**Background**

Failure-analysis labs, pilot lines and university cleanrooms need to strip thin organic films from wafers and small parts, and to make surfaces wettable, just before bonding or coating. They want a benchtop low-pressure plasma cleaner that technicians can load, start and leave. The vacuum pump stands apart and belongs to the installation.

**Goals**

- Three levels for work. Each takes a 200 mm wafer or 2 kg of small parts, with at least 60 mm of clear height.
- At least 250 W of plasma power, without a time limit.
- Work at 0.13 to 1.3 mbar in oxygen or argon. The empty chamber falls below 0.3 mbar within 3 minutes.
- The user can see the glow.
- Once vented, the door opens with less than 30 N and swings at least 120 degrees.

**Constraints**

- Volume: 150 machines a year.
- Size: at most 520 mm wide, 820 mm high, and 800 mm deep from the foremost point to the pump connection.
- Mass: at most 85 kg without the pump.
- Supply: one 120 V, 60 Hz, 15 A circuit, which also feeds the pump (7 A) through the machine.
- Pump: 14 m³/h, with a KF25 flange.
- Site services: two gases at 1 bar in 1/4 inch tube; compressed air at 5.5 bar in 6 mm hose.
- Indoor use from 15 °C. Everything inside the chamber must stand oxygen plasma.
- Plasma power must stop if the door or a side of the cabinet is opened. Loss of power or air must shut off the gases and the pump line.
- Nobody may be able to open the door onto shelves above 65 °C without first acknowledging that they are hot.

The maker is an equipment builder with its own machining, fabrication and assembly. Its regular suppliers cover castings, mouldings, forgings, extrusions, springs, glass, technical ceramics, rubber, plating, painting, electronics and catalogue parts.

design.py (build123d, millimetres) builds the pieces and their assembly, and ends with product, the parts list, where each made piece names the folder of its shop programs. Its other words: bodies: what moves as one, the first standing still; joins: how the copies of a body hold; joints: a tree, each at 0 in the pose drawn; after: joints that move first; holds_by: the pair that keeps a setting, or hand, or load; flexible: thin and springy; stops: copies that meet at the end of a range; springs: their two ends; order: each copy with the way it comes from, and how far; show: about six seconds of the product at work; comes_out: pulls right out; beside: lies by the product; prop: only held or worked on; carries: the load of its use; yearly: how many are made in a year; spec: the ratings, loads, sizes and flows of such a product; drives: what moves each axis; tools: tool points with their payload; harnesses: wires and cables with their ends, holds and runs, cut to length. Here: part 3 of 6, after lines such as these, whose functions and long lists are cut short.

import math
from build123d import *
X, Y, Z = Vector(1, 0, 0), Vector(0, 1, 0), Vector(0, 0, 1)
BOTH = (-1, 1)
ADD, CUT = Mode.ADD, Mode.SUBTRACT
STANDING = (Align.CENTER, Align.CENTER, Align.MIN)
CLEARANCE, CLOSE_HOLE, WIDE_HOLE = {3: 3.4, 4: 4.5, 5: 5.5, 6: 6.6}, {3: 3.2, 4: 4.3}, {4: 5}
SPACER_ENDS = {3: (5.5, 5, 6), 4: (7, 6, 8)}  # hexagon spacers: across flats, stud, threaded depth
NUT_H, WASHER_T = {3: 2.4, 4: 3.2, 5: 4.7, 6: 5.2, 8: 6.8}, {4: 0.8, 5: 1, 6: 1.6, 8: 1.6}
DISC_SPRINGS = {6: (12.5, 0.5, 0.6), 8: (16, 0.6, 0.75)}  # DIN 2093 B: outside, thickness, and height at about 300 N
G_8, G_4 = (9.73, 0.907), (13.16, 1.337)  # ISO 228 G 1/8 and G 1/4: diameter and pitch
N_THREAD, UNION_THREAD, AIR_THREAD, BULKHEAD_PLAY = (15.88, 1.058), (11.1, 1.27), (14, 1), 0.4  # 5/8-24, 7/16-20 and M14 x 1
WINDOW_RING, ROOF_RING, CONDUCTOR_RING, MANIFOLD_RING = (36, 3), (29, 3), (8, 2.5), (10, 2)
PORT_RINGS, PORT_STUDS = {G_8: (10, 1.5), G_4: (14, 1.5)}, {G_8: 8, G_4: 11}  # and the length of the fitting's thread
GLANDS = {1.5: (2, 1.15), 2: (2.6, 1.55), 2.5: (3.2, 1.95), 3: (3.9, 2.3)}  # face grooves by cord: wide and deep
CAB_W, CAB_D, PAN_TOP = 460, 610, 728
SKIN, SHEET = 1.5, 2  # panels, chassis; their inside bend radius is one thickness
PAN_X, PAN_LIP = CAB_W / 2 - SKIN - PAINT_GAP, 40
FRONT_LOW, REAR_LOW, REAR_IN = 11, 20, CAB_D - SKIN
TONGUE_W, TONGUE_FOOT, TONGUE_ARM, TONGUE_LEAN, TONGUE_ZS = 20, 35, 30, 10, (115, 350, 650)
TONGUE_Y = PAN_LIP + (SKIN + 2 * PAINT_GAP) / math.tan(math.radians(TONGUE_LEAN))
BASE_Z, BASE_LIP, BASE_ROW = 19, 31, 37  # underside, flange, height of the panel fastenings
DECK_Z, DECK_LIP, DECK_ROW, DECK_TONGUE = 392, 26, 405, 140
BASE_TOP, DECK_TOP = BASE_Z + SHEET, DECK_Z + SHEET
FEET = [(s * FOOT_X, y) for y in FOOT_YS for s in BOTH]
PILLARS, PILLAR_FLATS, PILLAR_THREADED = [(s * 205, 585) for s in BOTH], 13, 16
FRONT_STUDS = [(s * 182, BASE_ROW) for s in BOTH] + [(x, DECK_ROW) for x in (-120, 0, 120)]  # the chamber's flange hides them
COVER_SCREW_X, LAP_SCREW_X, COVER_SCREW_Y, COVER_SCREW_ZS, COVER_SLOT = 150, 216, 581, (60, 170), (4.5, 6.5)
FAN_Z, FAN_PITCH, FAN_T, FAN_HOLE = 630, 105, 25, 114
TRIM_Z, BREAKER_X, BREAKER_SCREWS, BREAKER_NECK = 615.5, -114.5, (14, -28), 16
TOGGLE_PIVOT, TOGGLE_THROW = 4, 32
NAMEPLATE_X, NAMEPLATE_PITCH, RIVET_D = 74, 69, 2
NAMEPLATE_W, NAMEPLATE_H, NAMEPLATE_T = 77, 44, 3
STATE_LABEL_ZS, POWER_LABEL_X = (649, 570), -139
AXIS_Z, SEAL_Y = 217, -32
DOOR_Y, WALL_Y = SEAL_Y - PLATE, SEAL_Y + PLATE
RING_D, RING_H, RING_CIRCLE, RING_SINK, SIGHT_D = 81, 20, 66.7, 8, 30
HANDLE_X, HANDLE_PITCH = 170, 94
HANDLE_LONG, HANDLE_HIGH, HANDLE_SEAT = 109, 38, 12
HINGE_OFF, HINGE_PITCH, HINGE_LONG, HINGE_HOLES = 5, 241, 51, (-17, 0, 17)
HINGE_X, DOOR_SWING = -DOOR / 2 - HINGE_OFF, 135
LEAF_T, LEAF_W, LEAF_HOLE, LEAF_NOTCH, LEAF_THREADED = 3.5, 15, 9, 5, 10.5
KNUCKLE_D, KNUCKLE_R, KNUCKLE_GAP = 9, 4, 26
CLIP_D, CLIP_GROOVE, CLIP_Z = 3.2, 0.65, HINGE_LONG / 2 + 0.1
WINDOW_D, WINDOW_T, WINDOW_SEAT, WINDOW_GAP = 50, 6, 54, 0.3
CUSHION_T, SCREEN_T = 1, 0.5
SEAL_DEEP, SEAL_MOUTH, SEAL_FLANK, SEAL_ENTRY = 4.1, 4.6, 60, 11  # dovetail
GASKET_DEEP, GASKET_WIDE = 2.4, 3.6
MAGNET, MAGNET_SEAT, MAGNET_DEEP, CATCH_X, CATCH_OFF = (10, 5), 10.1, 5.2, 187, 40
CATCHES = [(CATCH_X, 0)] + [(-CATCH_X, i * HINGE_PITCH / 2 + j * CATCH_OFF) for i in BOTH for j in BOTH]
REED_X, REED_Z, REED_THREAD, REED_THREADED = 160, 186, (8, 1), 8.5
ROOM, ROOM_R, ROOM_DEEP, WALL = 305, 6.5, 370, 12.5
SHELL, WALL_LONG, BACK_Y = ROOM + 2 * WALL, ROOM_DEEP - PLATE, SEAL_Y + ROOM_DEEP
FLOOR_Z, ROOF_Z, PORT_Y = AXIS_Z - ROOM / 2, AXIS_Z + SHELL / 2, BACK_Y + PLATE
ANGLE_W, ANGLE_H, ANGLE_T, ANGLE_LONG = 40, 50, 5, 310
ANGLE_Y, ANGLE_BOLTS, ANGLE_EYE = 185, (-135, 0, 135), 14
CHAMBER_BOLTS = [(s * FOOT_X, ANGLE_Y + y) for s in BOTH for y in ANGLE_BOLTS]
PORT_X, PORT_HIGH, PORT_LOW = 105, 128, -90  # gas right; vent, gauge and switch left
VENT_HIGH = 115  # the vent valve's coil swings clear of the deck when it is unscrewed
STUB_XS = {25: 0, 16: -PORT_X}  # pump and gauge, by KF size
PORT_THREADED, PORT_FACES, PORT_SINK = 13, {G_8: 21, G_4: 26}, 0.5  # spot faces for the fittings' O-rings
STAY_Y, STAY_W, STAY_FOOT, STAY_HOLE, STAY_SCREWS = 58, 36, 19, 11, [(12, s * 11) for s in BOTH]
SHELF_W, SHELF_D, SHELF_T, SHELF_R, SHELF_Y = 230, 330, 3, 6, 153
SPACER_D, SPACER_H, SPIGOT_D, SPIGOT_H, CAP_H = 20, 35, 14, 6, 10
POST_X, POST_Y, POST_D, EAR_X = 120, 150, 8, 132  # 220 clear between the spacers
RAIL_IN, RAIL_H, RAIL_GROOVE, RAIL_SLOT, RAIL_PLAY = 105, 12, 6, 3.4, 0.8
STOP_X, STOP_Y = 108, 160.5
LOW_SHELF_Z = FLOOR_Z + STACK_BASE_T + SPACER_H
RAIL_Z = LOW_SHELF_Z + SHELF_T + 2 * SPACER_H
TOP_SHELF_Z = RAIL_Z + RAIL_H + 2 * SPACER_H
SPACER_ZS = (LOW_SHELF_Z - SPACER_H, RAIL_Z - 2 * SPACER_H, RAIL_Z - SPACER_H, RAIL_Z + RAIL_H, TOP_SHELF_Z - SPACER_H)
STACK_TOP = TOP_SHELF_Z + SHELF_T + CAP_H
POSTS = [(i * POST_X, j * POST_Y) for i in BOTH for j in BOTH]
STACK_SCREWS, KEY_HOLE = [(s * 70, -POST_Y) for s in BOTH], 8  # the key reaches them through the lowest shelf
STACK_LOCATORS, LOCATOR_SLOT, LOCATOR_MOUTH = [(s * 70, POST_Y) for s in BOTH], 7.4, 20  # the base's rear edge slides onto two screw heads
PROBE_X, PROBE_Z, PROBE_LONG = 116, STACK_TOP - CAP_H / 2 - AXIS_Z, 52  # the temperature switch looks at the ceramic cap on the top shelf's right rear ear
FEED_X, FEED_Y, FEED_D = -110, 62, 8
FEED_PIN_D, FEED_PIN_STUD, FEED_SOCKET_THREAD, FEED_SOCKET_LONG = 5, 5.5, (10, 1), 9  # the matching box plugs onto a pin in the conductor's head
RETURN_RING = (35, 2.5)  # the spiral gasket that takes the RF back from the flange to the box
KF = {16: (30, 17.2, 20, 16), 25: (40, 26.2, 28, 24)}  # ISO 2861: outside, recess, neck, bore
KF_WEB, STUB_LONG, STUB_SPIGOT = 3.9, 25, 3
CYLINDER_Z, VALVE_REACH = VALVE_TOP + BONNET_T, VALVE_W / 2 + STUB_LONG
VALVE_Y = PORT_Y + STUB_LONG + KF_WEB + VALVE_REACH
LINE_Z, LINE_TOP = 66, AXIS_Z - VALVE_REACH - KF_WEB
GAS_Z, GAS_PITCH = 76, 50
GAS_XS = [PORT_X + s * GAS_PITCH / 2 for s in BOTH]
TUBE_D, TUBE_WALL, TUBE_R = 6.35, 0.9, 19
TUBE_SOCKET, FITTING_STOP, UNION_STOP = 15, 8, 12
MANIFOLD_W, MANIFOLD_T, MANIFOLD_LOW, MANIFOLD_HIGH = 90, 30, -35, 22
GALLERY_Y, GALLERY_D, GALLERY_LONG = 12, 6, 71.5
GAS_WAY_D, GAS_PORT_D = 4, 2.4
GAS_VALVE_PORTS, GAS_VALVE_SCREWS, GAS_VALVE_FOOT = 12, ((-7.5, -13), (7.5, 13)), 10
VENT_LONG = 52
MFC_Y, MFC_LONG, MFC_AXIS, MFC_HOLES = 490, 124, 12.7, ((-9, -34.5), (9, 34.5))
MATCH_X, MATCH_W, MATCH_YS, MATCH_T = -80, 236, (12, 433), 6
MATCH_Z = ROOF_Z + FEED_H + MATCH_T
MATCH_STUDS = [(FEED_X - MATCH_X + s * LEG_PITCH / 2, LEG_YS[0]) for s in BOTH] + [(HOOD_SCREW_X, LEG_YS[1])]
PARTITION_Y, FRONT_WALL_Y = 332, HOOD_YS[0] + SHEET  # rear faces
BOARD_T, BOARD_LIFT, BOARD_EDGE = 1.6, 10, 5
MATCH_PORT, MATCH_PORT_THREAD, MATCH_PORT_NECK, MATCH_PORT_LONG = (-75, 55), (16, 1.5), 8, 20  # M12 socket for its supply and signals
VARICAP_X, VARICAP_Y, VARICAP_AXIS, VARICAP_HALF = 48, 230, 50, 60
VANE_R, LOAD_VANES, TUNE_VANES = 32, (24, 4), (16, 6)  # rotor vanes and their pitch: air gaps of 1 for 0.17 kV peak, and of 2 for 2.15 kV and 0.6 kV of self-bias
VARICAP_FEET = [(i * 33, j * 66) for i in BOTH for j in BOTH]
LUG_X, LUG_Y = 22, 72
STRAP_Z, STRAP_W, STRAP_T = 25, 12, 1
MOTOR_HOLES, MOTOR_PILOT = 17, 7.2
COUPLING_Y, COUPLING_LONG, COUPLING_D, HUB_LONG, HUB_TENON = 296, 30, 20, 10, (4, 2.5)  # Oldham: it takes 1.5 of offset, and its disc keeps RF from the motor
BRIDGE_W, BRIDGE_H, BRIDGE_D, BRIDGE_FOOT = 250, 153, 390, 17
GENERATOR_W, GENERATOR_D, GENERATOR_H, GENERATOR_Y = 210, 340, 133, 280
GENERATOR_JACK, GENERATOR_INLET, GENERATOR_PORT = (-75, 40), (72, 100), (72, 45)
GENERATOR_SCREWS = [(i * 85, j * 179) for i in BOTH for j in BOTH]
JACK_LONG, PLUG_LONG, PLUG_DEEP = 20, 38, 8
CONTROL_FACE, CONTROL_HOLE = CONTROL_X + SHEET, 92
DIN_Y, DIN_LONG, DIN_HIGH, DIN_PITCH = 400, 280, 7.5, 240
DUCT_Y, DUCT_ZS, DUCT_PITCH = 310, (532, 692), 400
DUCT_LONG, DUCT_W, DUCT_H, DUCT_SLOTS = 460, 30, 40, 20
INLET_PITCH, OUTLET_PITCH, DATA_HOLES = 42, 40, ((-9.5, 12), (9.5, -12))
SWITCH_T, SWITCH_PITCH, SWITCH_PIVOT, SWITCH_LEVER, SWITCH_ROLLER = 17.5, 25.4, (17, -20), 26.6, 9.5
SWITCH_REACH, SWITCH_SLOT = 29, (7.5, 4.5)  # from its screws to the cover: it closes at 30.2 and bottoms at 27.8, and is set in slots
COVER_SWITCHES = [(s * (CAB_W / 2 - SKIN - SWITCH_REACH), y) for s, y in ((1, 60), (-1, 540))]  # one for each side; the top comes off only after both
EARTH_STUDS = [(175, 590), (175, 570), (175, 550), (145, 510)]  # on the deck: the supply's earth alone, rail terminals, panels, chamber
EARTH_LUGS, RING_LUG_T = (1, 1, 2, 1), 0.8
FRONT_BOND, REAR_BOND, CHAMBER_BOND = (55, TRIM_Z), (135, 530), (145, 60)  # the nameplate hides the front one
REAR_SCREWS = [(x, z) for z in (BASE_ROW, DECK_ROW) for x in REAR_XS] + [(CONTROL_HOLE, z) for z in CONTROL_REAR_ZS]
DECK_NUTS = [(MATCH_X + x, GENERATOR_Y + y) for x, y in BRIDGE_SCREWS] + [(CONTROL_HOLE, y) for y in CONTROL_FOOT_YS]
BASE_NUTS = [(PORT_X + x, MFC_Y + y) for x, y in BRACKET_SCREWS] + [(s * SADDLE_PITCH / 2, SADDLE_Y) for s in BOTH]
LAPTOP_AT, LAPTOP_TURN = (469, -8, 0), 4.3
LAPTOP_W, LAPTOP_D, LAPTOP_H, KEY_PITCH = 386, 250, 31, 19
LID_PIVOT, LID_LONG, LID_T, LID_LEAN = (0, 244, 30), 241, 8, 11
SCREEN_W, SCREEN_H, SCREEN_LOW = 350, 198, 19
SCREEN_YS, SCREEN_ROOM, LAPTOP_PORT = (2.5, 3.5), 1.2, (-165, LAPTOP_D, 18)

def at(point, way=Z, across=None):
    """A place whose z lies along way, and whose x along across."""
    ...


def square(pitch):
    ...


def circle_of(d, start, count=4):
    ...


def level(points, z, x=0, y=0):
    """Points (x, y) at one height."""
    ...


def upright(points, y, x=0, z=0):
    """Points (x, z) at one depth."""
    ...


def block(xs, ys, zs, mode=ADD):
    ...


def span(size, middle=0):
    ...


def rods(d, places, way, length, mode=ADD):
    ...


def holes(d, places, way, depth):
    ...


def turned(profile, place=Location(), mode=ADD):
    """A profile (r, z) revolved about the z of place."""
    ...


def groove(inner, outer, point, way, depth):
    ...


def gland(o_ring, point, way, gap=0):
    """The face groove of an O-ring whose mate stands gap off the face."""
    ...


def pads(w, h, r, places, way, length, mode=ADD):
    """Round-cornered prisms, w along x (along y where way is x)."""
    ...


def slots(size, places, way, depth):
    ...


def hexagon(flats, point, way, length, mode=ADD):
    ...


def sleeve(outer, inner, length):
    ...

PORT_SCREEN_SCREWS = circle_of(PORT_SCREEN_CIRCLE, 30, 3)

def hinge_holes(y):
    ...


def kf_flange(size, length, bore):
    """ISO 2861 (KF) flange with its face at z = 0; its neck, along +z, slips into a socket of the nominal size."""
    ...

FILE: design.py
def make_breaker():  # y is up
    with BuildPart() as case:
        block(span(19), span(51, sum(BREAKER_SCREWS) / 2), (-48, -SKIN))
        rods(BREAKER_NECK, [(0, 0, -SKIN)], Z, SKIN + 1.5)
        block(span(7.2), span(12.5), (-TOGGLE_PIVOT - 5, 2), CUT)
        holes(3.1, [(-6, 0, -TOGGLE_PIVOT)], X, 12)
        holes(4, [(0, y, -SKIN) for y in BREAKER_SCREWS], -Z, 6)
        for y in span(32, sum(BREAKER_SCREWS) / 2):  # 6.3 tabs
            block(span(6.3), span(0.8, y), (-57, -48))
    return case.part


def make_breaker_toggle():  # the origin is its pivot
    with BuildPart() as toggle:
        rods(8, [(-3.5, 0, 0)], X, 7)
        rods(3, [(-5.9, 0, 0)], X, 11.8)
        turned([(0, 0), (2.6, 0), (2.8, 7), (4, 17), (3.7, 19), (2.2, 20.5), (0, 21)])
    return toggle.part


def make_door_switch():
    with BuildPart() as switch:
        rods(8, [(0, 0, -7)], Z, 45)
        rods(5, [(0, 0, 38)], Z, 4)
    return switch.part


def make_cover_switch():  # z = 0 lies on the deck, the screws stand on the y axis, and the lever faces x
    x, y = SWITCH_PIVOT
    with BuildPart() as case:
        pads(27, 49, 2, [(-2.5, 0, 0)], Z, SWITCH_T)
        block((0, x + 2), span(7, y), span(10, SWITCH_T / 2))
        block(span(4, x), span(7, y), span(5.2, SWITCH_T / 2), CUT)
        holes(2.1, [(x, y, 0)], Z, SWITCH_T)
        rods(4, [(0, y / 2, SWITCH_T / 2)], X, x - 0.5)
        holes(CLOSE_HOLE[4], [(0, v, 0) for v in span(SWITCH_PITCH)], Z, SWITCH_T)
    return case.part


def make_switch_lever():  # pressed in by the cover
    (x, y), roller = SWITCH_PIVOT, SWITCH_REACH - SWITCH_ROLLER / 2
    with BuildPart() as lever:
        rods(2, [(x, y, SWITCH_T / 2 - 5)], Z, 10)
        block(span(1, x), (y, y + SWITCH_LEVER), span(5, SWITCH_T / 2))
        block((x - 0.5, roller + 2), span(4, y + SWITCH_LEVER), span(5, SWITCH_T / 2))
        rods(SWITCH_ROLLER, [(roller, y + SWITCH_LEVER, SWITCH_T / 2 - 2)], Z, 4)
    return lever.part


def make_kf_ring(size):
    lips, bore, seat, web = KF[size][1] / 2 - 0.1, KF[size][3] / 2, {16: 9, 25: 14}[size], KF_WEB / 2
    with BuildPart() as ring:
        turned([(bore, -web - 2), (lips, -web - 2), (lips, -web), (seat, -web), (seat, web), (lips, web), (lips, web + 2), (bore, web + 2)])
    return ring.part


def make_kf_jaw(size, side):  # one jaw of a clamp, on that side of y; the hinge lies toward -x
    rim, bore, slope = KF[size][0] / 2, KF[size][2] / 2 + 1.5, math.tan(math.radians(15))
    root, mouth = KF_WEB / 2 + 3 - 2.2 * slope, KF_WEB / 2 + 3 + (rim - bore) * slope
    with BuildPart() as clamp:
        turned([(bore, -8), (rim + 4, -8), (rim + 7, -5), (rim + 7, 5), (rim + 4, 8), (bore, 8), (bore, mouth), (rim + 2.2, root), (rim + 2.2, -root), (bore, -mouth)])
        rods(11, [(-rim - 9, 0, -6)], Z, 12)
        pads(15, 18, 3, [(rim + 11, 0, -6)], Z, 12)
        block((0, rim + 20), span(2), span(16), CUT)
        block(span(2 * rim + 40), (0, -side * (rim + 7)), span(16), CUT)
        if side > 0:  # wing screw
            rods(5, [(rim + 12, -9, 0)], Y, 36)
            rods(10, [(rim + 12, 9, 0)], Y, 10)
            pads(24, 10, 4, [(rim + 12, 23, -1.5)], Z, 3)
        else:
            holes(5, [(rim + 12, -9, 0)], Y, 9)
    return clamp.part


def make_vacuum_gauge():  # KF16
    with BuildPart() as gauge:
        kf_flange(16, 26, KF[16][3])
        pads(42, 42, 6, [(0, 0, 26)], Z, 62)
        pads(31, 12.5, 2, [(0, 0, 88)], Z, 1)  # D-sub 9
    return gauge.part


def port_stud(thread, flats, height):
    """An ISO 228 stud under a hexagon, whose shoulder lies on z = 0 and holds the O-ring."""
    hexagon(flats, (0, 0, 0), Z, height)
    gland(PORT_RINGS[thread], (0, 0, 0), Z)
    rods(thread[0], [(0, 0, 0)], -Z, PORT_STUDS[thread])


def make_vacuum_switch():  # G 1/8
    with BuildPart() as switch:
        port_stud(G_8, 17, 10)
        turned([(0, 10), (16, 10), (16, 24), (13, 27), (13, 44), (0, 44)])
        holes(4, [(0, 0, -PORT_STUDS[G_8])], Z, 20)
        for x in span(14):
            block(span(0.8, x), span(6.3), (44, 53))
    return switch.part


def m12_barrel(mouth):
    """The male side of an M12 connector, IEC 61076-2-101, with its mouth at that z."""
    rods(12, [(0, 0, mouth)], -Z, 12)
    holes(8.3, [(0, 0, mouth)], -Z, 10)


def make_temperature_switch():  # G 1/8; its lens lies back in the stud, out of the glow
    with BuildPart() as switch:
        port_stud(G_8, 17, 10)
        holes(5, [(0, 0, -PORT_STUDS[G_8])], Z, 4)
        rods(16, [(0, 0, 10)], Z, 30)
        m12_barrel(PROBE_LONG)
    return switch.part


def make_vent_valve():  # G 1/4 male to female; the coil stands toward +x
    with BuildPart() as valve:
        port_stud(G_4, 21, 12)
        pads(24, 24, 3, [(0, 0, 12)], Z, VENT_LONG - 12)
        rods(16, [(12, 0, 32)], X, 4)
        pads(28, 32, 5, [(16, 0, 32)], X, 32)
        hexagon(12, (48, 0, 32), X, 5)
        holes(4, [(0, 0, VENT_LONG)], -Z, VENT_LONG + PORT_STUDS[G_4])
        holes(G_4[0], [(0, 0, VENT_LONG)], -Z, PORT_STUDS[G_4])
    return valve.part


def make_vent_filter():  # G 1/4
    with BuildPart() as cone:
        rods(G_4[0], [(0, 0, 0)], -Z, 8)
        hexagon(16, (0, 0, 0), Z, 7)
        turned([(0, 7), (7, 7), (5.5, 26), (0, 26)])
        holes(7, [(0, 0, -8)], Z, 31)
    return cone.part


def make_pilot_valve():  # M5 banjo; y is up, and the hose comes from below
    with BuildPart() as valve:
        rods(5, [(0, 0, -5)], Z, 5)
        rods(10, [(0, 0, 0)], Z, 3)
        block(span(16), (-14, 12), (3, 21))
        hexagon(8, (0, 0, 21), Z, 3)
        pads(16, 20, 3, [(0, 12, 13)], Y, 28)
        rods(11, [(0, -14, 12)], -Y, 14)
        holes(2, [(0, 0, -5)], Z, 18)
        holes(4, [(0, -28, 12)], Y, 30)
    return valve.part


def make_gas_valve():  # sits on the manifold; its ports lie along y
    with BuildPart() as valve:
        pads(22, 34, 2, [(0, 0, 0)], Z, GAS_VALVE_FOOT)
        turned([(0, GAS_VALVE_FOOT), (10, GAS_VALVE_FOOT), (10, 40), (9, 41), (4, 41), (4, 44), (0, 44)])
        holes(CLEARANCE[3], [(x, -y, 0) for x, y in GAS_VALVE_SCREWS], Z, GAS_VALVE_FOOT)
        holes(GAS_PORT_D, [(0, y, 0) for y in span(GAS_VALVE_PORTS)], Z, 6)
        pads(3, GAS_VALVE_PORTS + 3, 1.5, [(0, 0, 5)], Z, 3, CUT)
    return valve.part


def tube_nut(point, way):
    """A 1/4 in compression nut whose mouth is at point, with the tube's socket behind it."""
    hexagon(14.3, point, -way, 12.7)
    holes(TUBE_D, [point], -way, TUBE_SOCKET)


def make_tube_fitting():  # G 1/8 to 1/4 in tube
    with BuildPart() as fitting:
        port_stud(G_8, 16, 6)
        rods(UNION_THREAD[0], [(0, 0, 6)], Z, 7)
        tube_nut((0, 0, FITTING_STOP + TUBE_SOCKET), Z)
        holes(4.6, [(0, 0, -PORT_STUDS[G_8])], Z, 20)
    return fitting.part


def make_gallery_plug():  # G 1/8
    with BuildPart() as plug:
        port_stud(G_8, 16, 6)
    return plug.part


def make_flow_controller():  # MFC foot; the gas runs toward -y
    with BuildPart() as unit:
        block(span(26), span(78), (0, 2 * MFC_AXIS))
        pads(26, 52, 2, [(0, 13, 2 * MFC_AXIS)], Z, 82)  # sensor and electronics
        turned([(0, 0), (11, 0), (11, 44), (9, 46), (4, 46), (4, 50), (0, 50)], Pos(0, -26, 2 * MFC_AXIS))  # metering valve
        pads(12.5, 31, 2, [(0, 13, 2 * MFC_AXIS + 82)], Z, 1)  # D-sub 9
        rods(11, [(0, 1 - MFC_LONG / 2, MFC_AXIS)], Y, MFC_LONG - 2)
        for s in BOTH:
            hexagon(19, (0, s * 39, MFC_AXIS), Y * s, 6)
            tube_nut((0, s * MFC_LONG / 2, MFC_AXIS), Y * s)
        holes(4.6, [(0, -MFC_LONG / 2, MFC_AXIS)], Y, MFC_LONG)
        holes(4, level(MFC_HOLES, 0), Z, 7.5)
    return unit.part


def make_gas_union():  # z = 0 bears on the inside of the panel
    with BuildPart() as union:
        rods(UNION_THREAD[0], [(0, 0, -20)], Z, 42)
        hexagon(16, (0, 0, 0), -Z, 6)
        tube_nut((0, 0, -UNION_STOP - TUBE_SOCKET), -Z)
        holes(4.6, [(0, 0, -20)], Z, 42)
        holes(TUBE_D + 0.1, [(0, 0, 22)], -Z, 10)
    return union.part


def make_gas_inlet_nut():  # takes the user's 1/4 in tube
    with BuildPart() as nut:
        hexagon(14.3, (0, 0, 0), Z, 12.7)
        holes(UNION_THREAD[0], [(0, 0, 0)], Z, 8)
        holes(TUBE_D + 0.1, [(0, 0, 0)], Z, 12.7)
    return nut.part


def make_air_union():  # push-in at both ends for 6 mm hose
    with BuildPart() as union:
        rods(AIR_THREAD[0], [(0, 0, -18)], Z, 18)
        hexagon(17, (0, 0, 0), Z, 6)
        rods(11, [(0, 0, -22)], Z, 32)
        holes(4, [(0, 0, -22)], Z, 32)
        holes(6.1, [(0, 0, 10)], -Z, 14)
    return union.part


def make_capacitor_end():  # y = 0 is its outer face
    with BuildPart() as plate:
        with BuildSketch(Plane.XZ):
            Polygon((-40, 0), (40, 0), (40, 44), (12, 62), (-12, 62), (-40, 44), align=None)
        extrude(amount=-6)
        for x, y in VARICAP_FEET[::2]:
            block(span(14, x), (-12, 0), (0, 5))
            holes(CLEARANCE[4], [(x, y + VARICAP_HALF, 0)], Z, 5)
        holes(6, [(0, 0, VARICAP_AXIS)], Y, 6)
        for s in BOTH:
            block(span(STRAP_W, s * LUG_X), (0, 6), (STRAP_Z - 5, STRAP_Z), CUT)
    return plate.part


def make_capacitor_stator(vanes, pitch):
    inner, last = VARICAP_HALF - 6, vanes * pitch / 2
    with BuildPart() as stator:
        with BuildSketch(*(Plane.XZ.offset(k * pitch - last) for k in range(vanes + 1))):
            with Locations((0, VARICAP_AXIS - 19)):
                RectangleRounded(72, 36, 3)
            with Locations((0, VARICAP_AXIS)):
                Circle(9, mode=CUT)
        extrude(amount=0.5, both=True)
        rods(6, [(s * 30, -inner, 19) for s in BOTH], Y, 2 * inner)
        for s in BOTH:
            block(span(STRAP_W, LUG_X), (s * last, s * (LUG_Y + 6)), (STRAP_Z - 5, STRAP_Z))
            holes(4, [(LUG_X, s * LUG_Y, STRAP_Z)], -Z, 5)
    return stator.part


def make_capacitor_wiper():  # the rotor's terminal
    face = -VARICAP_HALF
    with BuildPart() as wiper:
        block(span(STRAP_W, -LUG_X), (-LUG_Y - 6, face + 2), (STRAP_Z - 5, STRAP_Z))
        with BuildSketch(Plane.XZ.offset(-face)):
            SlotCenterPoint((-LUG_X / 2, (STRAP_Z + VARICAP_AXIS) / 2), (0, VARICAP_AXIS), 11)
        extrude(amount=1.5)
        holes(6, [(0, face, VARICAP_AXIS)], -Y, 2)
        holes(4, [(-LUG_X, -LUG_Y, STRAP_Z)], -Z, 5)
    return wiper.part


def make_capacitor_rotor(vanes, pitch):  # half meshed; the axis is y
    inner, tip = VARICAP_HALF - 6.1, COUPLING_Y + HUB_LONG - VARICAP_Y
    with BuildPart() as rotor:
        with BuildSketch(*(Plane.XZ.offset((k - (vanes - 1) / 2) * pitch) for k in range(vanes))):
            Circle(VANE_R)
            Rectangle(VANE_R, 2 * VANE_R, align=(Align.MIN, Align.CENTER), mode=Mode.INTERSECT)
        extrude(amount=0.5, both=True)
        rods(11, [(0, -inner, 0)], Y, 2 * inner)
        rods(5.96, [(0, -VARICAP_HALF - 3, 0)], Y, VARICAP_HALF + 3 + tip)
        block(span(6), (tip - 11, tip), (2.5, 3), CUT)
    return rotor.part


def make_coupling_hub(bore, ways):  # z = 0 is its outer end; M3 screws come from these ways
    with BuildPart() as hub:
        Cylinder(COUPLING_D / 2, HUB_LONG + HUB_TENON[1], align=STANDING)
        for s in BOTH:
            block(span(COUPLING_D), (s * HUB_TENON[0] / 2, s * COUPLING_D), (HUB_LONG, COUPLING_LONG), CUT)
        holes(bore, [(0, 0, 0)], Z, HUB_LONG + 0.5)
        for way in ways:
            holes(3, [(0, 0, HUB_LONG / 2)], way, COUPLING_D / 2)
    return hub.part


def make_coupling_disc():  # z = 0 is its middle
    face, wide, deep = COUPLING_LONG / 2 - HUB_LONG, HUB_TENON[0], HUB_TENON[1] + 0.1
    with BuildPart() as disc:
        Cylinder(COUPLING_D / 2, 2 * face)
        block(span(COUPLING_D), span(wide), (-face, deep - face), CUT)
        block(span(wide), span(COUPLING_D), (face - deep, face), CUT)
    return disc.part


def make_gear_motor():  # z = 0 is its face, the case lies along +z
    with BuildPart() as motor:
        turned([(0, -2), (3.5, -2), (3.5, 0), (12.5, 0), (12.5, 25), (12.2, 25), (12.2, 56), (11, 56), (11, 66), (0, 66)])
        holes(4, [(0, 0, -2)], Z, 10)
        holes(3, [(x, 0, 0) for x in span(MOTOR_HOLES)], Z, 6)
    return motor.part


def make_motor_shaft():
    with BuildPart() as shaft:
        rods(3.96, [(0, 0, -16)], Z, 24)
        block(span(4), (-2, -1.5), (-16, -5), CUT)
    return shaft.part


def make_pillar(d, waist):  # M4 stud below, M4 thread above: standoff insulator, fixed capacitor
    with BuildPart() as pillar:
        turned([(0, -5), (2, -5), (2, 0), (d / 2, 0), (d / 2, 3), (waist / 2, 5), (waist / 2, STRAP_Z - 5), (d / 2, STRAP_Z - 3), (d / 2, STRAP_Z), (0, STRAP_Z)])
        holes(4, [(0, 0, STRAP_Z)], -Z, 8)
    return pillar.part


def make_hexagon_spacer(d, height):  # stud below, thread above
    flats, stud, threaded = SPACER_ENDS[d]
    with BuildPart() as spacer:
        hexagon(flats, (0, 0, 0), Z, height)
        rods(d, [(0, 0, 0)], -Z, stud)
        holes(d, [(0, 0, height)], -Z, threaded)
    return spacer.part


def make_current_transformer():  # stands on the match board
    axis = STRAP_Z + STRAP_T / 2 - BOARD_LIFT - BOARD_T
    with BuildPart() as toroid:
        block(span(16), span(10), (0, 6))
        rods(21, [(0, -4, axis)], Y, 8)
        holes(13, [(0, -4, axis)], Y, 8)
    return toroid.part


def n_jack(point, way, length):
    """Type N jack: 5/8-24 barrel, outer contact 8.06, centre socket."""
    turned([(0, 0), (N_THREAD[0] / 2, 0), (N_THREAD[0] / 2, length - 1.5), (6.8, length - 1.5), (6.8, length), (4.03, length),
            (4.03, length - 9.1), (1.5, length - 9.1), (1.5, length - 4), (0, length - 4)], at(point, way))


def make_rf_jack():  # z = 0 bears on the inside of the wall
    with BuildPart() as jack:
        n_jack((0, 0, 0), Z, JACK_LONG)
        hexagon(20, (0, 0, 0), -Z, 4)
        rods(3, [(0, 0, -4)], -Z, 10)
        block(span(4), (-2, 0), (-14, -6), CUT)
    return jack.part


def make_rf_plug():  # type N; z = 0 is its mouth
    with BuildPart() as plug:
        turned([(N_THREAD[0] / 2, 0), (9.5, 0), (10, 0.5), (10, 17), (7, 18), (7, 27), (4, 28), (4, PLUG_LONG), (0, PLUG_LONG), (0, PLUG_DEEP), (N_THREAD[0] / 2, PLUG_DEEP)])
    return plug.part


def make_feed_pin():  # z = 0 bears on the conductor's head
    r, tip = FEED_PIN_D / 2, 21
    with BuildPart() as pin:
        rods(4, [(0, 0, 0)], -Z, FEED_PIN_STUD)
        hexagon(10, (0, 0, 0), Z, 3)
        turned([(0, 0), (r, 0), (r, tip - 2), (r - 1.2, tip), (0, tip)])
    return pin.part


def make_feed_socket():  # z = 0 bears under the strap; its floating band of louvres is drawn as a plain bore on the pin
    r, mouth = FEED_PIN_D / 2, -3
    with BuildPart() as socket:
        hexagon(13, (0, 0, 0), -Z, -mouth)
        rods(FEED_SOCKET_THREAD[0], [(0, 0, 0)], Z, FEED_SOCKET_LONG)
        turned([(0, mouth), (r + 1.5, mouth), (r, mouth + 2.5), (r, FEED_SOCKET_LONG), (0, FEED_SOCKET_LONG)], mode=CUT)
    return socket.part


def make_return_gasket():  # a spiral of spring strip, drawn as a slit tube
    bore, cord = RETURN_RING
    with BuildPart() as ring:
        with BuildSketch(Plane.XZ), Locations(((bore + cord) / 2, 0)):
            Circle(cord / 2)
            Circle(cord / 2 - 0.1, mode=CUT)
            Rectangle(cord, 0.5, align=(Align.MIN, Align.CENTER), mode=CUT)
        revolve(axis=Axis.Z)
    return ring.part


def make_match_socket():  # z = 0 bears on the inside of the wall
    with BuildPart() as socket:
        hexagon(19, (0, 0, 0), -Z, 4)
        rods(MATCH_PORT_THREAD[0], [(0, 0, 0)], Z, MATCH_PORT_NECK)
        m12_barrel(MATCH_PORT_LONG)
    return socket.part


def make_tie_mount():
    with BuildPart() as mount:
        pads(19, 19, 2, [(0, 0, 0)], Z, 1.5)
        block(span(8), span(9), (1.5, 5))
        block(span(8), span(5), (1.5, 3.5), CUT)
    return mount.part


def make_rf_generator():  # half-rack case; its sockets face +y
    rear = GENERATOR_D / 2
    with BuildPart() as unit:
        pads(GENERATOR_W, GENERATOR_H, 3, [(0, -rear, GENERATOR_H / 2)], Y, GENERATOR_D)
        block(span(GENERATOR_W - 16), span(GENERATOR_D + 34), (0, 2))
        holes(CLEARANCE[4], level(GENERATOR_SCREWS, 0), Z, 2)
        pads(5, 90, 2.5, [(12 * k, -rear, GENERATOR_H / 2) for k in range(-7, 8)], Y, 3, CUT)
        for d in (30, 46, 62, 78):  # fan grille
            groove(d - 10, d, (0, rear, 75), -Y, 3)
        n_jack(*upright([GENERATOR_JACK], rear), Y, JACK_LONG)
        pads(30, 23, 3, upright([GENERATOR_INLET], rear), Y, 3)  # C14 inlet
        pads(40, 12.5, 2, upright([GENERATOR_PORT], rear), Y, 1)  # D-sub 15
    return unit.part


def make_din_rail():  # EN 60715, 35 x 7.5, along x
    with BuildPart() as rail:
        block(span(DIN_LONG), span(27), (0, DIN_HIGH))
        block(span(DIN_LONG), span(35), (DIN_HIGH - 1, DIN_HIGH))
        block(span(DIN_LONG), span(25), (1, DIN_HIGH), CUT)
        holes(CLEARANCE[4], [(x, 0, 0) for x in span(DIN_PITCH)], Z, 1)
    return rail.part


def rail_case(width, steps):
    """A case that clips on a 35 mm rail, whose top is z = 0; steps are (length across the rail, height)."""
    for length, height in steps:
        block(span(width), span(length), (-4, height))
    block(span(width), span(35.1), (-1.05, 0), CUT)
    block(span(width), span(33.8), (-4, -1), CUT)

def make_terminal():
    with BuildPart() as terminal:
        rail_case(6, [(64, 22), (52, 30)])
        holes(3.5, [(0, y, 30) for y in (-21, -11, 11, 21)], -Z, 2)
    return terminal.part


def make_end_stop():
    with BuildPart() as stop:
        rail_case(8, [(46, 14), (28, 28)])
    return stop.part


def make_fuse_holder():
    with BuildPart() as holder:
        rail_case(17.5, [(78, 38), (45, 56)])
        block(span(13), (4, 18), (56, 60))
        holes(6, [(0, s * 31, 38) for s in BOTH], -Z, 4)
    return holder.part


def make_contactor():
    with BuildPart() as contactor:
        rail_case(45, [(58, 42), (28, 56)])
        holes(5.5, [(9 * k, s * 22, 42) for k in range(-2, 3) for s in BOTH], -Z, 4)
    return contactor.part


def make_power_supply():
    with BuildPart() as supply:
        rail_case(40, [(90, 86), (62, 96)])
        holes(4, [(7.5 * k, s * 38, 86) for k in range(-1, 2) for s in BOTH], -Z, 4)
        for s in BOTH:
            pads(30, 2.5, 1.25, [(0, s * 45, 14 + 7 * k) for k in range(8)], Y * -s, 2, CUT)
    return supply.part


def make_logic_controller():  # processor and two modules
    with BuildPart() as unit:
        rail_case(108, [(85, 70)])
        for x in (0, -27):
            block(span(0.8, x), span(85), (69, 70), CUT)
        for x in (13.5, -13.5, -40.5):  # terminal strips
            block(span(11, x), span(74), (70, 78))
        block(span(16, 40), span(14, -20), (70, 71))  # RJ45
    return unit.part


def make_wire_duct():
    with BuildPart() as duct:
        block(span(DUCT_LONG), span(DUCT_W), (0, DUCT_H))
        block(span(DUCT_LONG), span(DUCT_W + 1.2), (DUCT_H - 2, DUCT_H))
        block(span(DUCT_LONG), span(DUCT_W - 3), (1.5, DUCT_H), CUT)
        with Locations((0, 0, 8)), GridLocations(DUCT_SLOTS, 0, DUCT_LONG // DUCT_SLOTS - 1, 1):
            Box(10, DUCT_W + 2, DUCT_H, align=STANDING, mode=CUT)
        holes(CLEARANCE[4], [(x, 0, 0) for x in span(DUCT_PITCH)], Z, 1.5)
    return duct.part


def make_duct_lid():
    with BuildPart() as lid:
        block(span(DUCT_LONG), span(DUCT_W + 3.6), (-3.5, 1.2))
        block(span(DUCT_LONG), span(DUCT_W + 1.3), (-2.05, 0), CUT)
        block(span(DUCT_LONG), span(DUCT_W + 0.1), (-3.5, -2), CUT)
    return lid.part


def make_grommet(hole, bore, barb):  # for 2 mm sheet, which lies from z = 0 up; the cone below is pushed through it
    r, inner = hole / 2, bore / 2
    with BuildPart() as grommet:
        turned([(inner, -1.5), (inner + 1, -2.5), (r - 0.5, -2.5), (r + barb, 0), (r, 0), (r, SHEET), (r + 2, SHEET),
                (r + 1, SHEET + 2.5), (inner + 1, SHEET + 2.5), (inner, SHEET + 1.5)])
    return grommet.part


def make_fan():  # z = 0 lies on the panel
    with BuildPart() as frame:
        pads(120, 120, 6, [(0, 0, 0)], Z, FAN_T)
        holes(115, [(0, 0, 0)], Z, FAN_T)
        block(span(116), span(5), (0, 3))
        block(span(5), span(116), (0, 3))
        rods(42, [(0, 0, 0)], Z, 3)
        rods(10, [(0, 0, 3)], Z, 16)
        holes(CLEARANCE[4], level(square(FAN_PITCH), 0), Z, FAN_T)
    return frame.part


def make_fan_rotor():
    with BuildPart() as rotor:
        rods(42, [(0, 0, 4)], Z, 19)
        with Locations((0, 0, 13.5)), PolarLocations(35, 7):
            Box(38, 24, 1.5, rotation=(40, 0, 0))
        holes(10.1, [(0, 0, 4)], Z, 15)
    return rotor.part


def make_fan_guard():
    with BuildPart() as guard:
        with BuildSketch():
            for r in range(58, 8, -7):
                Circle(r + 0.8)
                Circle(r - 0.8, mode=CUT)
            for turn in (45, -45):
                Rectangle(FAN_PITCH * math.sqrt(2), 2, rotation=turn)
            with Locations(*square(FAN_PITCH)):
                Circle(4.5)
                Circle(2.25, mode=CUT)
        extrude(amount=SKIN)
    return guard.part


def iec_body(pitch, depth):
    pads(pitch + 10, 31, 5, [(0, 0, 0)], Z, 3)
    pads(32, 24.2, 2, [(0, 0, 0)], -Z, depth)
    holes(CLEARANCE[3], [(x, 0, 0) for x in span(pitch)], Z, 3)
    for x in (-10, 0, 10):  # 6.3 tabs
        block(span(0.8, x), span(6.3), (-depth - 9, -depth))


def make_mains_inlet():  # IEC 60320 C20
    with BuildPart() as inlet:
        iec_body(INLET_PITCH, 45)
        pads(29, 21, 3, [(0, 0, 3)], -Z, 20, CUT)
        for x, y in ((-6.5, 4), (6.5, 4), (0, -4)):
            block(span(5, x), span(2, y), (-17, -2))
    return inlet.part


def make_pump_outlet():  # IEC 60320 C13
    with BuildPart() as outlet:
        iec_body(OUTLET_PITCH, 22)
        for x, y in ((-7, 2), (7, 2), (0, -2)):
            block(span(2.4, x), span(5, y), (-14, 3), CUT)
    return outlet.part


def make_data_socket():  # RJ45 coupler
    with BuildPart() as socket:
        pads(26, 31, 3.5, [(0, 0, 0)], Z, 3)
        rods(23.4, [(0, 0, 0)], -Z, 32)
        holes(CLEARANCE[3], [(x, -y, 0) for x, y in DATA_HOLES], Z, 3)
        for zs in ((-10, 3), (-32, -19)):
            block(span(11.8), span(7, 1.5), zs, CUT)
    return socket.part


KEY_ROWS = [[1.2, 1, 1, 1, 5.3, 1, 1, 1.2, 1.2, 1.1], [2.4, *[1] * 10, 2.6], [1.8, *[1] * 11, 2.2], [1.5, *[1] * 12, 1.5], [*[1] * 13, 2], [1] * 15]  # widths, front row first


def make_laptop_base():
    well = LAPTOP_H - 2
    with BuildPart() as base:
        pads(LAPTOP_W, LAPTOP_D, 14, [(0, LAPTOP_D / 2, 8)], Z, LAPTOP_H - 8)
        fillet(base.faces().sort_by(Axis.Z)[0].edges(), 6)
        fillet(base.faces().sort_by(Axis.Z)[-1].edges(), 2.5)
        pads(LAPTOP_W - 50, LAPTOP_D - 50, 14, [(0, LAPTOP_D / 2 + 5, 2)], Z, 6)  # belly and feet
        rods(16, [(s * 150, y, 0) for s in BOTH for y in (50, 210)], Z, 2)
        pads(350, 122, 4, [(0, 148, well)], Z, 2, CUT)
        with BuildSketch(Plane.XY.offset(well)):
            for row, widths in enumerate(KEY_ROWS):
                for k, w in enumerate(widths + [1]):
                    with Locations(((sum(widths[:k]) + w / 2 - 8.1 + 0.2 * (k == len(widths))) * KEY_PITCH, 100 + row * KEY_PITCH)):
                        Rectangle(w * KEY_PITCH - 3, KEY_PITCH - 3)
        extrude(amount=1.8)
        pads(98, 48, 3, [(0, 54, LAPTOP_H)], -Z, 0.6, CUT)  # touch pad and its buttons
        pads(48, 17, 3, [(s * 25, 18, LAPTOP_H) for s in BOTH], -Z, 0.8, CUT)
        slots((18, 4), [(-107, 216, LAPTOP_H)], -Z, 0.6)  # power button
        with BuildSketch(Plane.XY.offset(LAPTOP_H - 6)), Locations((0, LAPTOP_D / 2)):  # seam of the two shells
            Rectangle(LAPTOP_W, LAPTOP_D)
            RectangleRounded(LAPTOP_W - 1, LAPTOP_D - 1, 13.5, mode=CUT)
        extrude(amount=0.6, mode=CUT)
        pads(11.8, 7, 0.5, [LAPTOP_PORT], -Y, 13, CUT)  # RJ45
        block(span(300.4), (LID_PIVOT[1] - 7, LAPTOP_D), (LID_PIVOT[2] - 11, LAPTOP_H), CUT)  # hinge
        block(span(LAPTOP_W), (LID_PIVOT[1] + 3, LAPTOP_D), (LID_PIVOT[2] - 6, LAPTOP_H), CUT)
        for s in BOTH:
            rods(9, [(s * 150.2, *LID_PIVOT[1:])], X * s, 26)
        holes(5.1, [(-165, *LID_PIVOT[1:])], X, 330)
    return base.part


def screen_block(margin, ys, mode=ADD):
    block(span(SCREEN_W + 2 * margin), ys, (SCREEN_LOW - margin, SCREEN_LOW + SCREEN_H + margin), mode)


def make_laptop_lid():  # upright; the origin is its pivot, and the screen faces -y
    face = 1.5
    with BuildPart() as lid:
        pads(LAPTOP_W, LID_LONG - 5, 11, [(0, face, (LID_LONG + 5) / 2)], Y, LID_T)
        fillet(lid.faces().sort_by(Axis.Y)[-1].edges(), 4)
        rods(11, [(-150, 0, 0)], X, 300)
        block(span(300), (face, 5), (0, 10))
        rods(5, [(-164, 0, 0)], X, 328)
        screen_block(SCREEN_ROOM, (face, SCREEN_YS[1]), CUT)
        pads(54, 3.5, 1.75, [(s * 85, face, z) for s in BOTH for z in (12, LID_LONG - 11)], Y, 0.6, CUT)  # bumper strips, camera
        pads(12, 7, 3.5, [(0, face, LID_LONG - 11)], Y, 0.8, CUT)
    return lid.part


def make_laptop_screen():
    with BuildPart() as screen:
        screen_block(0, SCREEN_YS)
    return screen.part


# ---------------------------------------------------------------- standard parts

def shank(d, length):
    tip = min(0.12 * d, 0.6)
    return [(0, -length), (d / 2 - tip, -length), (d / 2, tip - length), (d / 2, 0)]


def make_cap_screw(d, length):  # ISO 4762
    head, key = {3: (5.5, 2.5), 4: (7, 3), 5: (8.5, 4), 6: (10, 5)}[d]
    with BuildPart() as screw:
        turned([*shank(d, length), (head / 2, 0), (head / 2, 0.9 * d), (0.45 * head, d), (0, d)])
        hexagon(key, (0, 0, d), -Z, 0.55 * d, CUT)
    return screw.part


def make_vented_screw(d, length):  # its bore lets the pump empty the blind hole
    with BuildPart() as screw:
        add(make_cap_screw(d, length))
        holes(d / 4, [(0, 0, -length)], Z, length + d)
    return screw.part


def make_button_screw(d, length):  # ISO 7380
    head, high = 0.95 * d, 0.55 * d
    with BuildPart() as screw:
        turned([*shank(d, length), (head, 0), (head, 0.15 * high), (0.9 * head, 0.4 * high), (0.41 * head, high), (0, high)])
        hexagon({3: 2, 4: 2.5}[d], (0, 0, high), -Z, 0.6 * high, CUT)
    return screw.part


def make_thumb_screw(d, length):  # DIN 653, drawn without its knurl
    rim, high, edge = 2 * d, 3.5, 0.4
    with BuildPart() as screw:
        turned([*shank(d, length), (rim - edge, 0), (rim, edge), (rim, high - edge), (rim - edge, high), (0, high)])
    return screw.part


def make_set_screw(d, length):  # ISO 4026
    with BuildPart() as screw:
        turned([*shank(d, length), (0, 0)])
        hexagon(d / 2, (0, 0, 0), -Z, min(0.39 * length, 0.65 * d), CUT)
    return screw.part


def make_nut(d, flats=None, height=None):  # ISO 4032, or a unit's own lock nut
    flats, height = (flats, height) if flats else ({3: 5.5, 4: 7, 5: 8, 6: 10, 8: 13}[d], NUT_H[d])
    with BuildPart() as nut:
        hexagon(flats, (0, 0, 0), Z, height)
        turned([(d / 2, 0), (flats / 2, 0), (flats, height / 2), (flats / 2, height), (d / 2, height)], mode=Mode.INTERSECT)
    return nut.part


def make_lock_nut(d):  # ISO 10511
    collar = {4: 3.3, 6: 4.7}[d]
    with BuildPart() as nut:
        add(make_nut(d))
        turned([(d / 2, 0), (collar, 0), (0.85 * collar, 1.8), (d / 2, 1.8)], Pos(0, 0, NUT_H[d]))
    return nut.part


def make_washer(d):  # ISO 7089
    return sleeve(*{4: (9, 4.3), 5: (10, 5.3), 6: (12, 6.4), 8: (16, 8.4)}[d], WASHER_T[d])


def make_lock_washer(d):  # DIN 6798 A, drawn without its teeth
    return sleeve(2 * d, d + 0.3, WASHER_T[d])


def make_disc_spring(d):  # z = 0 is under its rim
    outside, t, height = DISC_SPRINGS[d]
    bore, rim, land = d / 2 + 0.1, outside / 2, 0.4
    with BuildPart() as disc:
        turned([(bore, height - t), (rim - land, 0), (rim, 0), (rim, t), (bore + land, height), (bore, height)])
    return disc.part


def make_clinch_nut(d):
    body, neck, height = {4: (7.9, 5.4, 2), 6: (11, 8.7, 4)}[d]
    with BuildPart() as nut:
        turned([(d / 2, -0.9), (neck / 2, -0.9), (neck / 2, 0), (body / 2, 0), (body / 2, height), (d / 2, height)])
    return nut.part


def make_pin(d, length):  # clinch stud, disc magnet
    with BuildPart() as pin:
        Cylinder(d / 2, length, align=STANDING)
        chamfer(pin.edges().sort_by(Axis.Z)[-1], 0.3)
    return pin.part


def make_rivet(d, grip):
    with BuildPart() as rivet:
        dome = [(0.875 * d, 0), (0.7 * d, 0.35 * d), (0.35 * d, 0.55 * d), (0, 0.6 * d)]
        turned([*[(r, -grip - z) for r, z in dome[::-1]], (d / 2, -grip), (d / 2, 0), *dome])
    return rivet.part


def make_o_ring(bore, cord):
    with BuildPart() as ring:
        Torus((bore + cord) / 2, cord / 2)
    return ring.part


def make_e_clip():  # DIN 6799 3.2
    with BuildPart() as clip:
        with BuildSketch():
            Circle(3.5)
            Circle(1.6, mode=CUT)
            Rectangle(3.5, 2.7, align=(Align.MAX, Align.CENTER), mode=CUT)
        extrude(amount=0.6)
    return clip.part


# ---------------------------------------------------------------- places

def all_at(points, way=Z, across=None):
    return [at(p, way, across) for p in points]


def along(places, z):
    return [place * Pos(0, 0, z) for place in places]


def rim_to_rim(places, d):
    """A pair of disc springs on each place."""
    return [place * Rot(turn, 0, 0) for turn in (180, 0) for place in along(places, DISC_SPRINGS[d][2])]


def sunk(o_ring):
    """How deep the middle of an O-ring lies in its face groove."""
    return GLANDS[o_ring[1]][1] / 2


def in_match(points, z, way=Z, across=None):
    return all_at(level(points, MATCH_Z + z, MATCH_X), way, across)


def on_couplings(deep, way, across=None):
    """A place on each coupling's axis, so deep from the capacitor's end."""
    return in_match([(s * VARICAP_X, COUPLING_Y + deep) for s in BOTH], VARICAP_AXIS, way, across)


def in_valve(z, points=((0, 0),), way=Z):
    return all_at(level(points, AXIS_Z + z, y=VALVE_Y), way)


def in_stack(z, points=((0, 0),), way=Z):
    return all_at(level(points, z, y=SHELF_Y), way)


def on_feed(z, points=((0, 0),), way=Z):
    return all_at(level(points, z, FEED_X, FEED_Y), way)


def on_door(proud, points=((0, 0),), across=None):
    return all_at(upright(points, DOOR_Y - proud, z=AXIS_Z), -Y, across)


def on_hinges(z):
    return [Pos(HINGE_X, SEAL_Y, middle + z) for middle in span(HINGE_PITCH, AXIS_Z)]


def on_rear(points, y=CAB_D, way=Y):
    return all_at(upright(points, y), way)


def on_rail(ys, z):
    return all_at([(CONTROL_FACE + DIN_HIGH, y, z) for y in ys], X)


def on_bonds(deep):
    """The earth studs of front and rear panel, so far in from their outer faces."""
    return on_rear([FRONT_BOND], deep) + on_rear([REAR_BOND], CAB_D - deep, -Y)


def on_cover(x, z, lap, way):
    """The covers' eight fastenings, x from the middle and z high, or lap higher; way is 1 outward and -1 inward."""
    sides = [at((s * x, COVER_SCREW_Y, h), X * s * way) for s in BOTH for h in COVER_SCREW_ZS]
    return sides + [at((s * u, COVER_SCREW_Y, h), Z * way) for u, h in ((COVER_SCREW_X, z), (LAP_SCREW_X, z + lap)) for s in BOTH]


LAPTOP = Pos(LAPTOP_AT) * Rot(0, 0, LAPTOP_TURN)
LID = LAPTOP * Pos(LID_PIVOT) * Rot(-LID_LEAN, 0, 0)
STUB_Y, HIGH_PORT_Z, BRIDGE_TOP = PORT_Y + STUB_LONG, AXIS_Z + PORT_HIGH, DECK_TOP + BRIDGE_H
PUMP_JOINTS = [at((0, STUB_Y + KF_WEB / 2, AXIS_Z), Y, Z), at((0, VALVE_Y, LINE_TOP + KF_WEB / 2), Z, -X)]
GAUGE_JOINT = [at((-PORT_X, STUB_Y + KF_WEB / 2, AXIS_Z), Y, -X)]
VARICAPS, MOTORS = [(s * VARICAP_X, VARICAP_Y) for s in BOTH], [(s * VARICAP_X, PARTITION_Y) for s in BOTH]
VARICAP_ENDS = [p for x, y in VARICAPS for s in BOTH for p in in_match([(x, y + s * VARICAP_HALF)], 0, Z, X * -s)]
MATCH_WASHERS = in_match(MATCH_STUDS[:2], SHEET) + in_match(MATCH_STUDS[2:], SKIN)
GAS_INLETS = [(x, GAS_Z) for x in GAS_XS]
GAS_PORTS = [at((x, PORT_Y + MANIFOLD_T / 2, HIGH_PORT_Z + MANIFOLD_LOW), -Z) for x in GAS_XS]
GALLERY_PORT = [at((PORT_X + MANIFOLD_W / 2, PORT_Y + GALLERY_Y, HIGH_PORT_Z), X)]
CHAMBER_STUD = all_at(upright([CHAMBER_BOND], PORT_Y, z=AXIS_Z), Y)
CHAMBER_WASHERS = CHAMBER_STUD + along(CHAMBER_STUD, WASHER_T[5] + NUT_H[5] + RING_LUG_T)
SWITCH_PORT, VENT_PORT = [at((-PORT_X, PORT_Y - PORT_SINK, AXIS_Z + PORT_LOW), Y)], [at((-PORT_X, PORT_Y - PORT_SINK, AXIS_Z + VENT_HIGH), Y, -Z)]
PROBE_PORT = [at((PROBE_X, PORT_Y - PORT_SINK, AXIS_Z + PROBE_Z), Y)]
STAY_PLACE = at((PORT_X, STAY_Y, ROOF_Z - WALL), -Z, -Y)
ON_LUGS = [at((*stud, DECK_TOP + NUT_H[5] + lugs * RING_LUG_T), Z, Y) for stud, lugs in zip(EARTH_STUDS, EARTH_LUGS)]
SWITCH_PLACES = [at((x, y, DECK_Z), -Z, X * math.copysign(1, x)) for x, y in COVER_SWITCHES]
REED_PLACE = [at((REED_X, WALL_Y, AXIS_Z + REED_Z), Y)]
FAN_PLACE = on_rear([(MATCH_X, FAN_Z)], REAR_IN, -Y)

PLACES = {
    # cabinet
    "Base": [Pos(0, 0, BASE_Z)],
    "Rubber foot": all_at(level(FEET, BASE_Z)),
    "Foot clinch nut": all_at(level(FEET, BASE_TOP)),
    "Chamber clinch nut": all_at(level(CHAMBER_BOLTS, BASE_Z), -Z),
    "Base clinch nut": all_at(level(BASE_NUTS, BASE_Z), -Z),
    "Deck": [Pos(0, 0, DECK_Z)],
    "Deck clinch nut": all_at(level(DECK_NUTS, DECK_Z), -Z),
    "Deck pillar": all_at(level(PILLARS, BASE_TOP)),
    "Pillar screw": all_at(level(PILLARS, BASE_Z), -Z) + all_at(level(PILLARS, DECK_TOP)),
    "Front panel": [Pos()],
    "Front stud": all_at(upright(FRONT_STUDS, 0), Y),
    "Front nut": all_at(upright(FRONT_STUDS, SKIN + SHEET), Y),
    "Rear panel": [Pos(0, CAB_D, 0)],
    "Rear clinch nut": on_rear(REAR_SCREWS, REAR_IN - SHEET, -Y),
    "Rear screw": on_rear(REAR_SCREWS),
    "Left cover": [Pos()],
    "Right cover": [Pos()],
    "Top cover": [Pos(0, 0, PAN_TOP)],
    "Cover tongue": [at((s * (CAB_W / 2 - SKIN), TONGUE_Y, z), X * -s, -Y) for s in BOTH for z in TONGUE_ZS],
    "Cover clinch nut": on_cover(PAN_X - SKIN, PAN_TOP - SKIN, 0, -1),
    "Cover screw": on_cover(CAB_W / 2, PAN_TOP + SKIN, SKIN, 1),
    "Nameplate": [at((NAMEPLATE_X, 0, TRIM_Z), -Y)],
    "Nameplate rivet": [at((x, -NAMEPLATE_T, TRIM_Z), -Y) for x in span(NAMEPLATE_PITCH, NAMEPLATE_X)],
    "State label": [at((BREAKER_X, 0, z), -Y) for z in STATE_LABEL_ZS],
    "Power label": [at((POWER_LABEL_X, 0, TRIM_Z), -Y)],
    "Breaker": [at((BREAKER_X, 0, TRIM_Z), -Y)],
    "Breaker toggle": [at((BREAKER_X, TOGGLE_PIVOT, TRIM_Z), -Y) * Rot(TOGGLE_THROW / 2, 0, 0)],
    "Breaker screw": [at((BREAKER_X, 0, TRIM_Z + z), -Y) for z in BREAKER_SCREWS],
    # chamber
    "Chamber floor": [Pos(0, WALL_Y, FLOOR_Z)],
    "Chamber side": [at((s * (ROOM + WALL) / 2, WALL_Y, AXIS_Z), Z * s, X * s) for s in BOTH],
    "Chamber roof": [Pos(0, WALL_Y, ROOF_Z)],
    "Chamber back": [Pos(0, PORT_Y, AXIS_Z)],
    "Chamber flange": [Pos(0, SEAL_Y, AXIS_Z)],
    "Chamber foot": [at((s * SHELL / 2, ANGLE_Y, BASE_TOP), Z, X * s) for s in BOTH],
    "Chamber bolt": all_at(level(CHAMBER_BOLTS, BASE_TOP + ANGLE_T)),
    "Pump stub": [at((0, STUB_Y, AXIS_Z), -Y), at((0, VALVE_Y - VALVE_REACH, AXIS_Z), Y), *in_valve(-VALVE_REACH)],
    "Gauge stub": [at((-PORT_X, STUB_Y, AXIS_Z), -Y)],
    "Port screen": [at((x, BACK_Y, AXIS_Z), -Y) for x in STUB_XS.values()],
    "Port screen screw": [at(p, -Y) for x in STUB_XS.values() for p in upright(PORT_SCREEN_SCREWS, BACK_Y - SCREEN_T, x, AXIS_Z)],
    "Door seal": [Pos(0, SEAL_Y + SEAL_DEEP / 2, AXIS_Z)],
    "RF gasket": [Pos(0, SEAL_Y + GASKET_DEEP / 2, AXIS_Z)],
    "Door switch": REED_PLACE,
    "Door switch nut": REED_PLACE,
    # door
    "Door": [Pos(0, DOOR_Y, AXIS_Z)],
    "Window seal": on_door(WINDOW_GAP - sunk(WINDOW_RING)),
    "Window": on_door(WINDOW_GAP),
    "Window cushion": on_door(WINDOW_GAP + WINDOW_T),
    "Window screen": on_door(WINDOW_GAP + WINDOW_T + CUSHION_T),
    "Viewport ring": on_door(0),
    "Viewport screw": on_door(RING_H - RING_SINK, circle_of(RING_CIRCLE, 45)),
    "Handle": on_door(0, [(HANDLE_X, 0)], Z),
    "Handle screw": on_door(HANDLE_SEAT, [(HANDLE_X, z) for z in span(HANDLE_PITCH)]),
    "Door magnet": all_at(upright([(REED_X, REED_Z)] + CATCHES, SEAL_Y - MAGNET_DEEP, z=AXIS_Z), Y),
    "Catch magnet": all_at(upright(CATCHES, SEAL_Y + MAGNET_DEEP, z=AXIS_Z), -Y),
    "Flange leaf": on_hinges(0),
    "Door leaf": on_hinges(0),
    "Hinge washer": on_hinges(-KNUCKLE_GAP / 2),
    "Hinge pin": on_hinges(0),
    "Hinge clip": on_hinges(-CLIP_Z - CLIP_GROOVE) + on_hinges(CLIP_Z),
    "Flange leaf screw": [at((x - LEAF_T, y, AXIS_Z + z), -X) for x, y, z in hinge_holes(SEAL_Y + LEAF_HOLE)],
    "Door leaf screw": [at((x - LEAF_T, y, AXIS_Z + z), -X) for x, y, z in hinge_holes(SEAL_Y - LEAF_HOLE)],
    # electrodes and feedthrough
    "Stack base": in_stack(FLOOR_Z),
    "Stack screw": in_stack(SPACER_ZS[0], STACK_SCREWS),
    "Stack locating screw": in_stack(FLOOR_Z, STACK_LOCATORS),
    "Stack post": in_stack(SPACER_ZS[0], POSTS),
    "Shelf spacer": [p for z in SPACER_ZS for p in in_stack(z, POSTS)],
    "Spacer cap": in_stack(STACK_TOP - CAP_H, POSTS),
    "Post washer": in_stack(STACK_TOP, POSTS),
    "Post disc spring": rim_to_rim(in_stack(STACK_TOP + WASHER_T[6], POSTS), 6),  # the hot posts grow 0.16 more than the stack
    "Post nut": in_stack(STACK_TOP + WASHER_T[6] + 2 * DISC_SPRINGS[6][2], POSTS),
    "RF shelf": in_stack(LOW_SHELF_Z) + in_stack(TOP_SHELF_Z),
    "Shelf rail": [at((s * POST_X, SHELF_Y, RAIL_Z + RAIL_H / 2), Z * s, X * s) for s in BOTH],
    "Shelf stop screw": in_stack(RAIL_Z + RAIL_H, [(s * STOP_X, STOP_Y) for s in BOTH]),
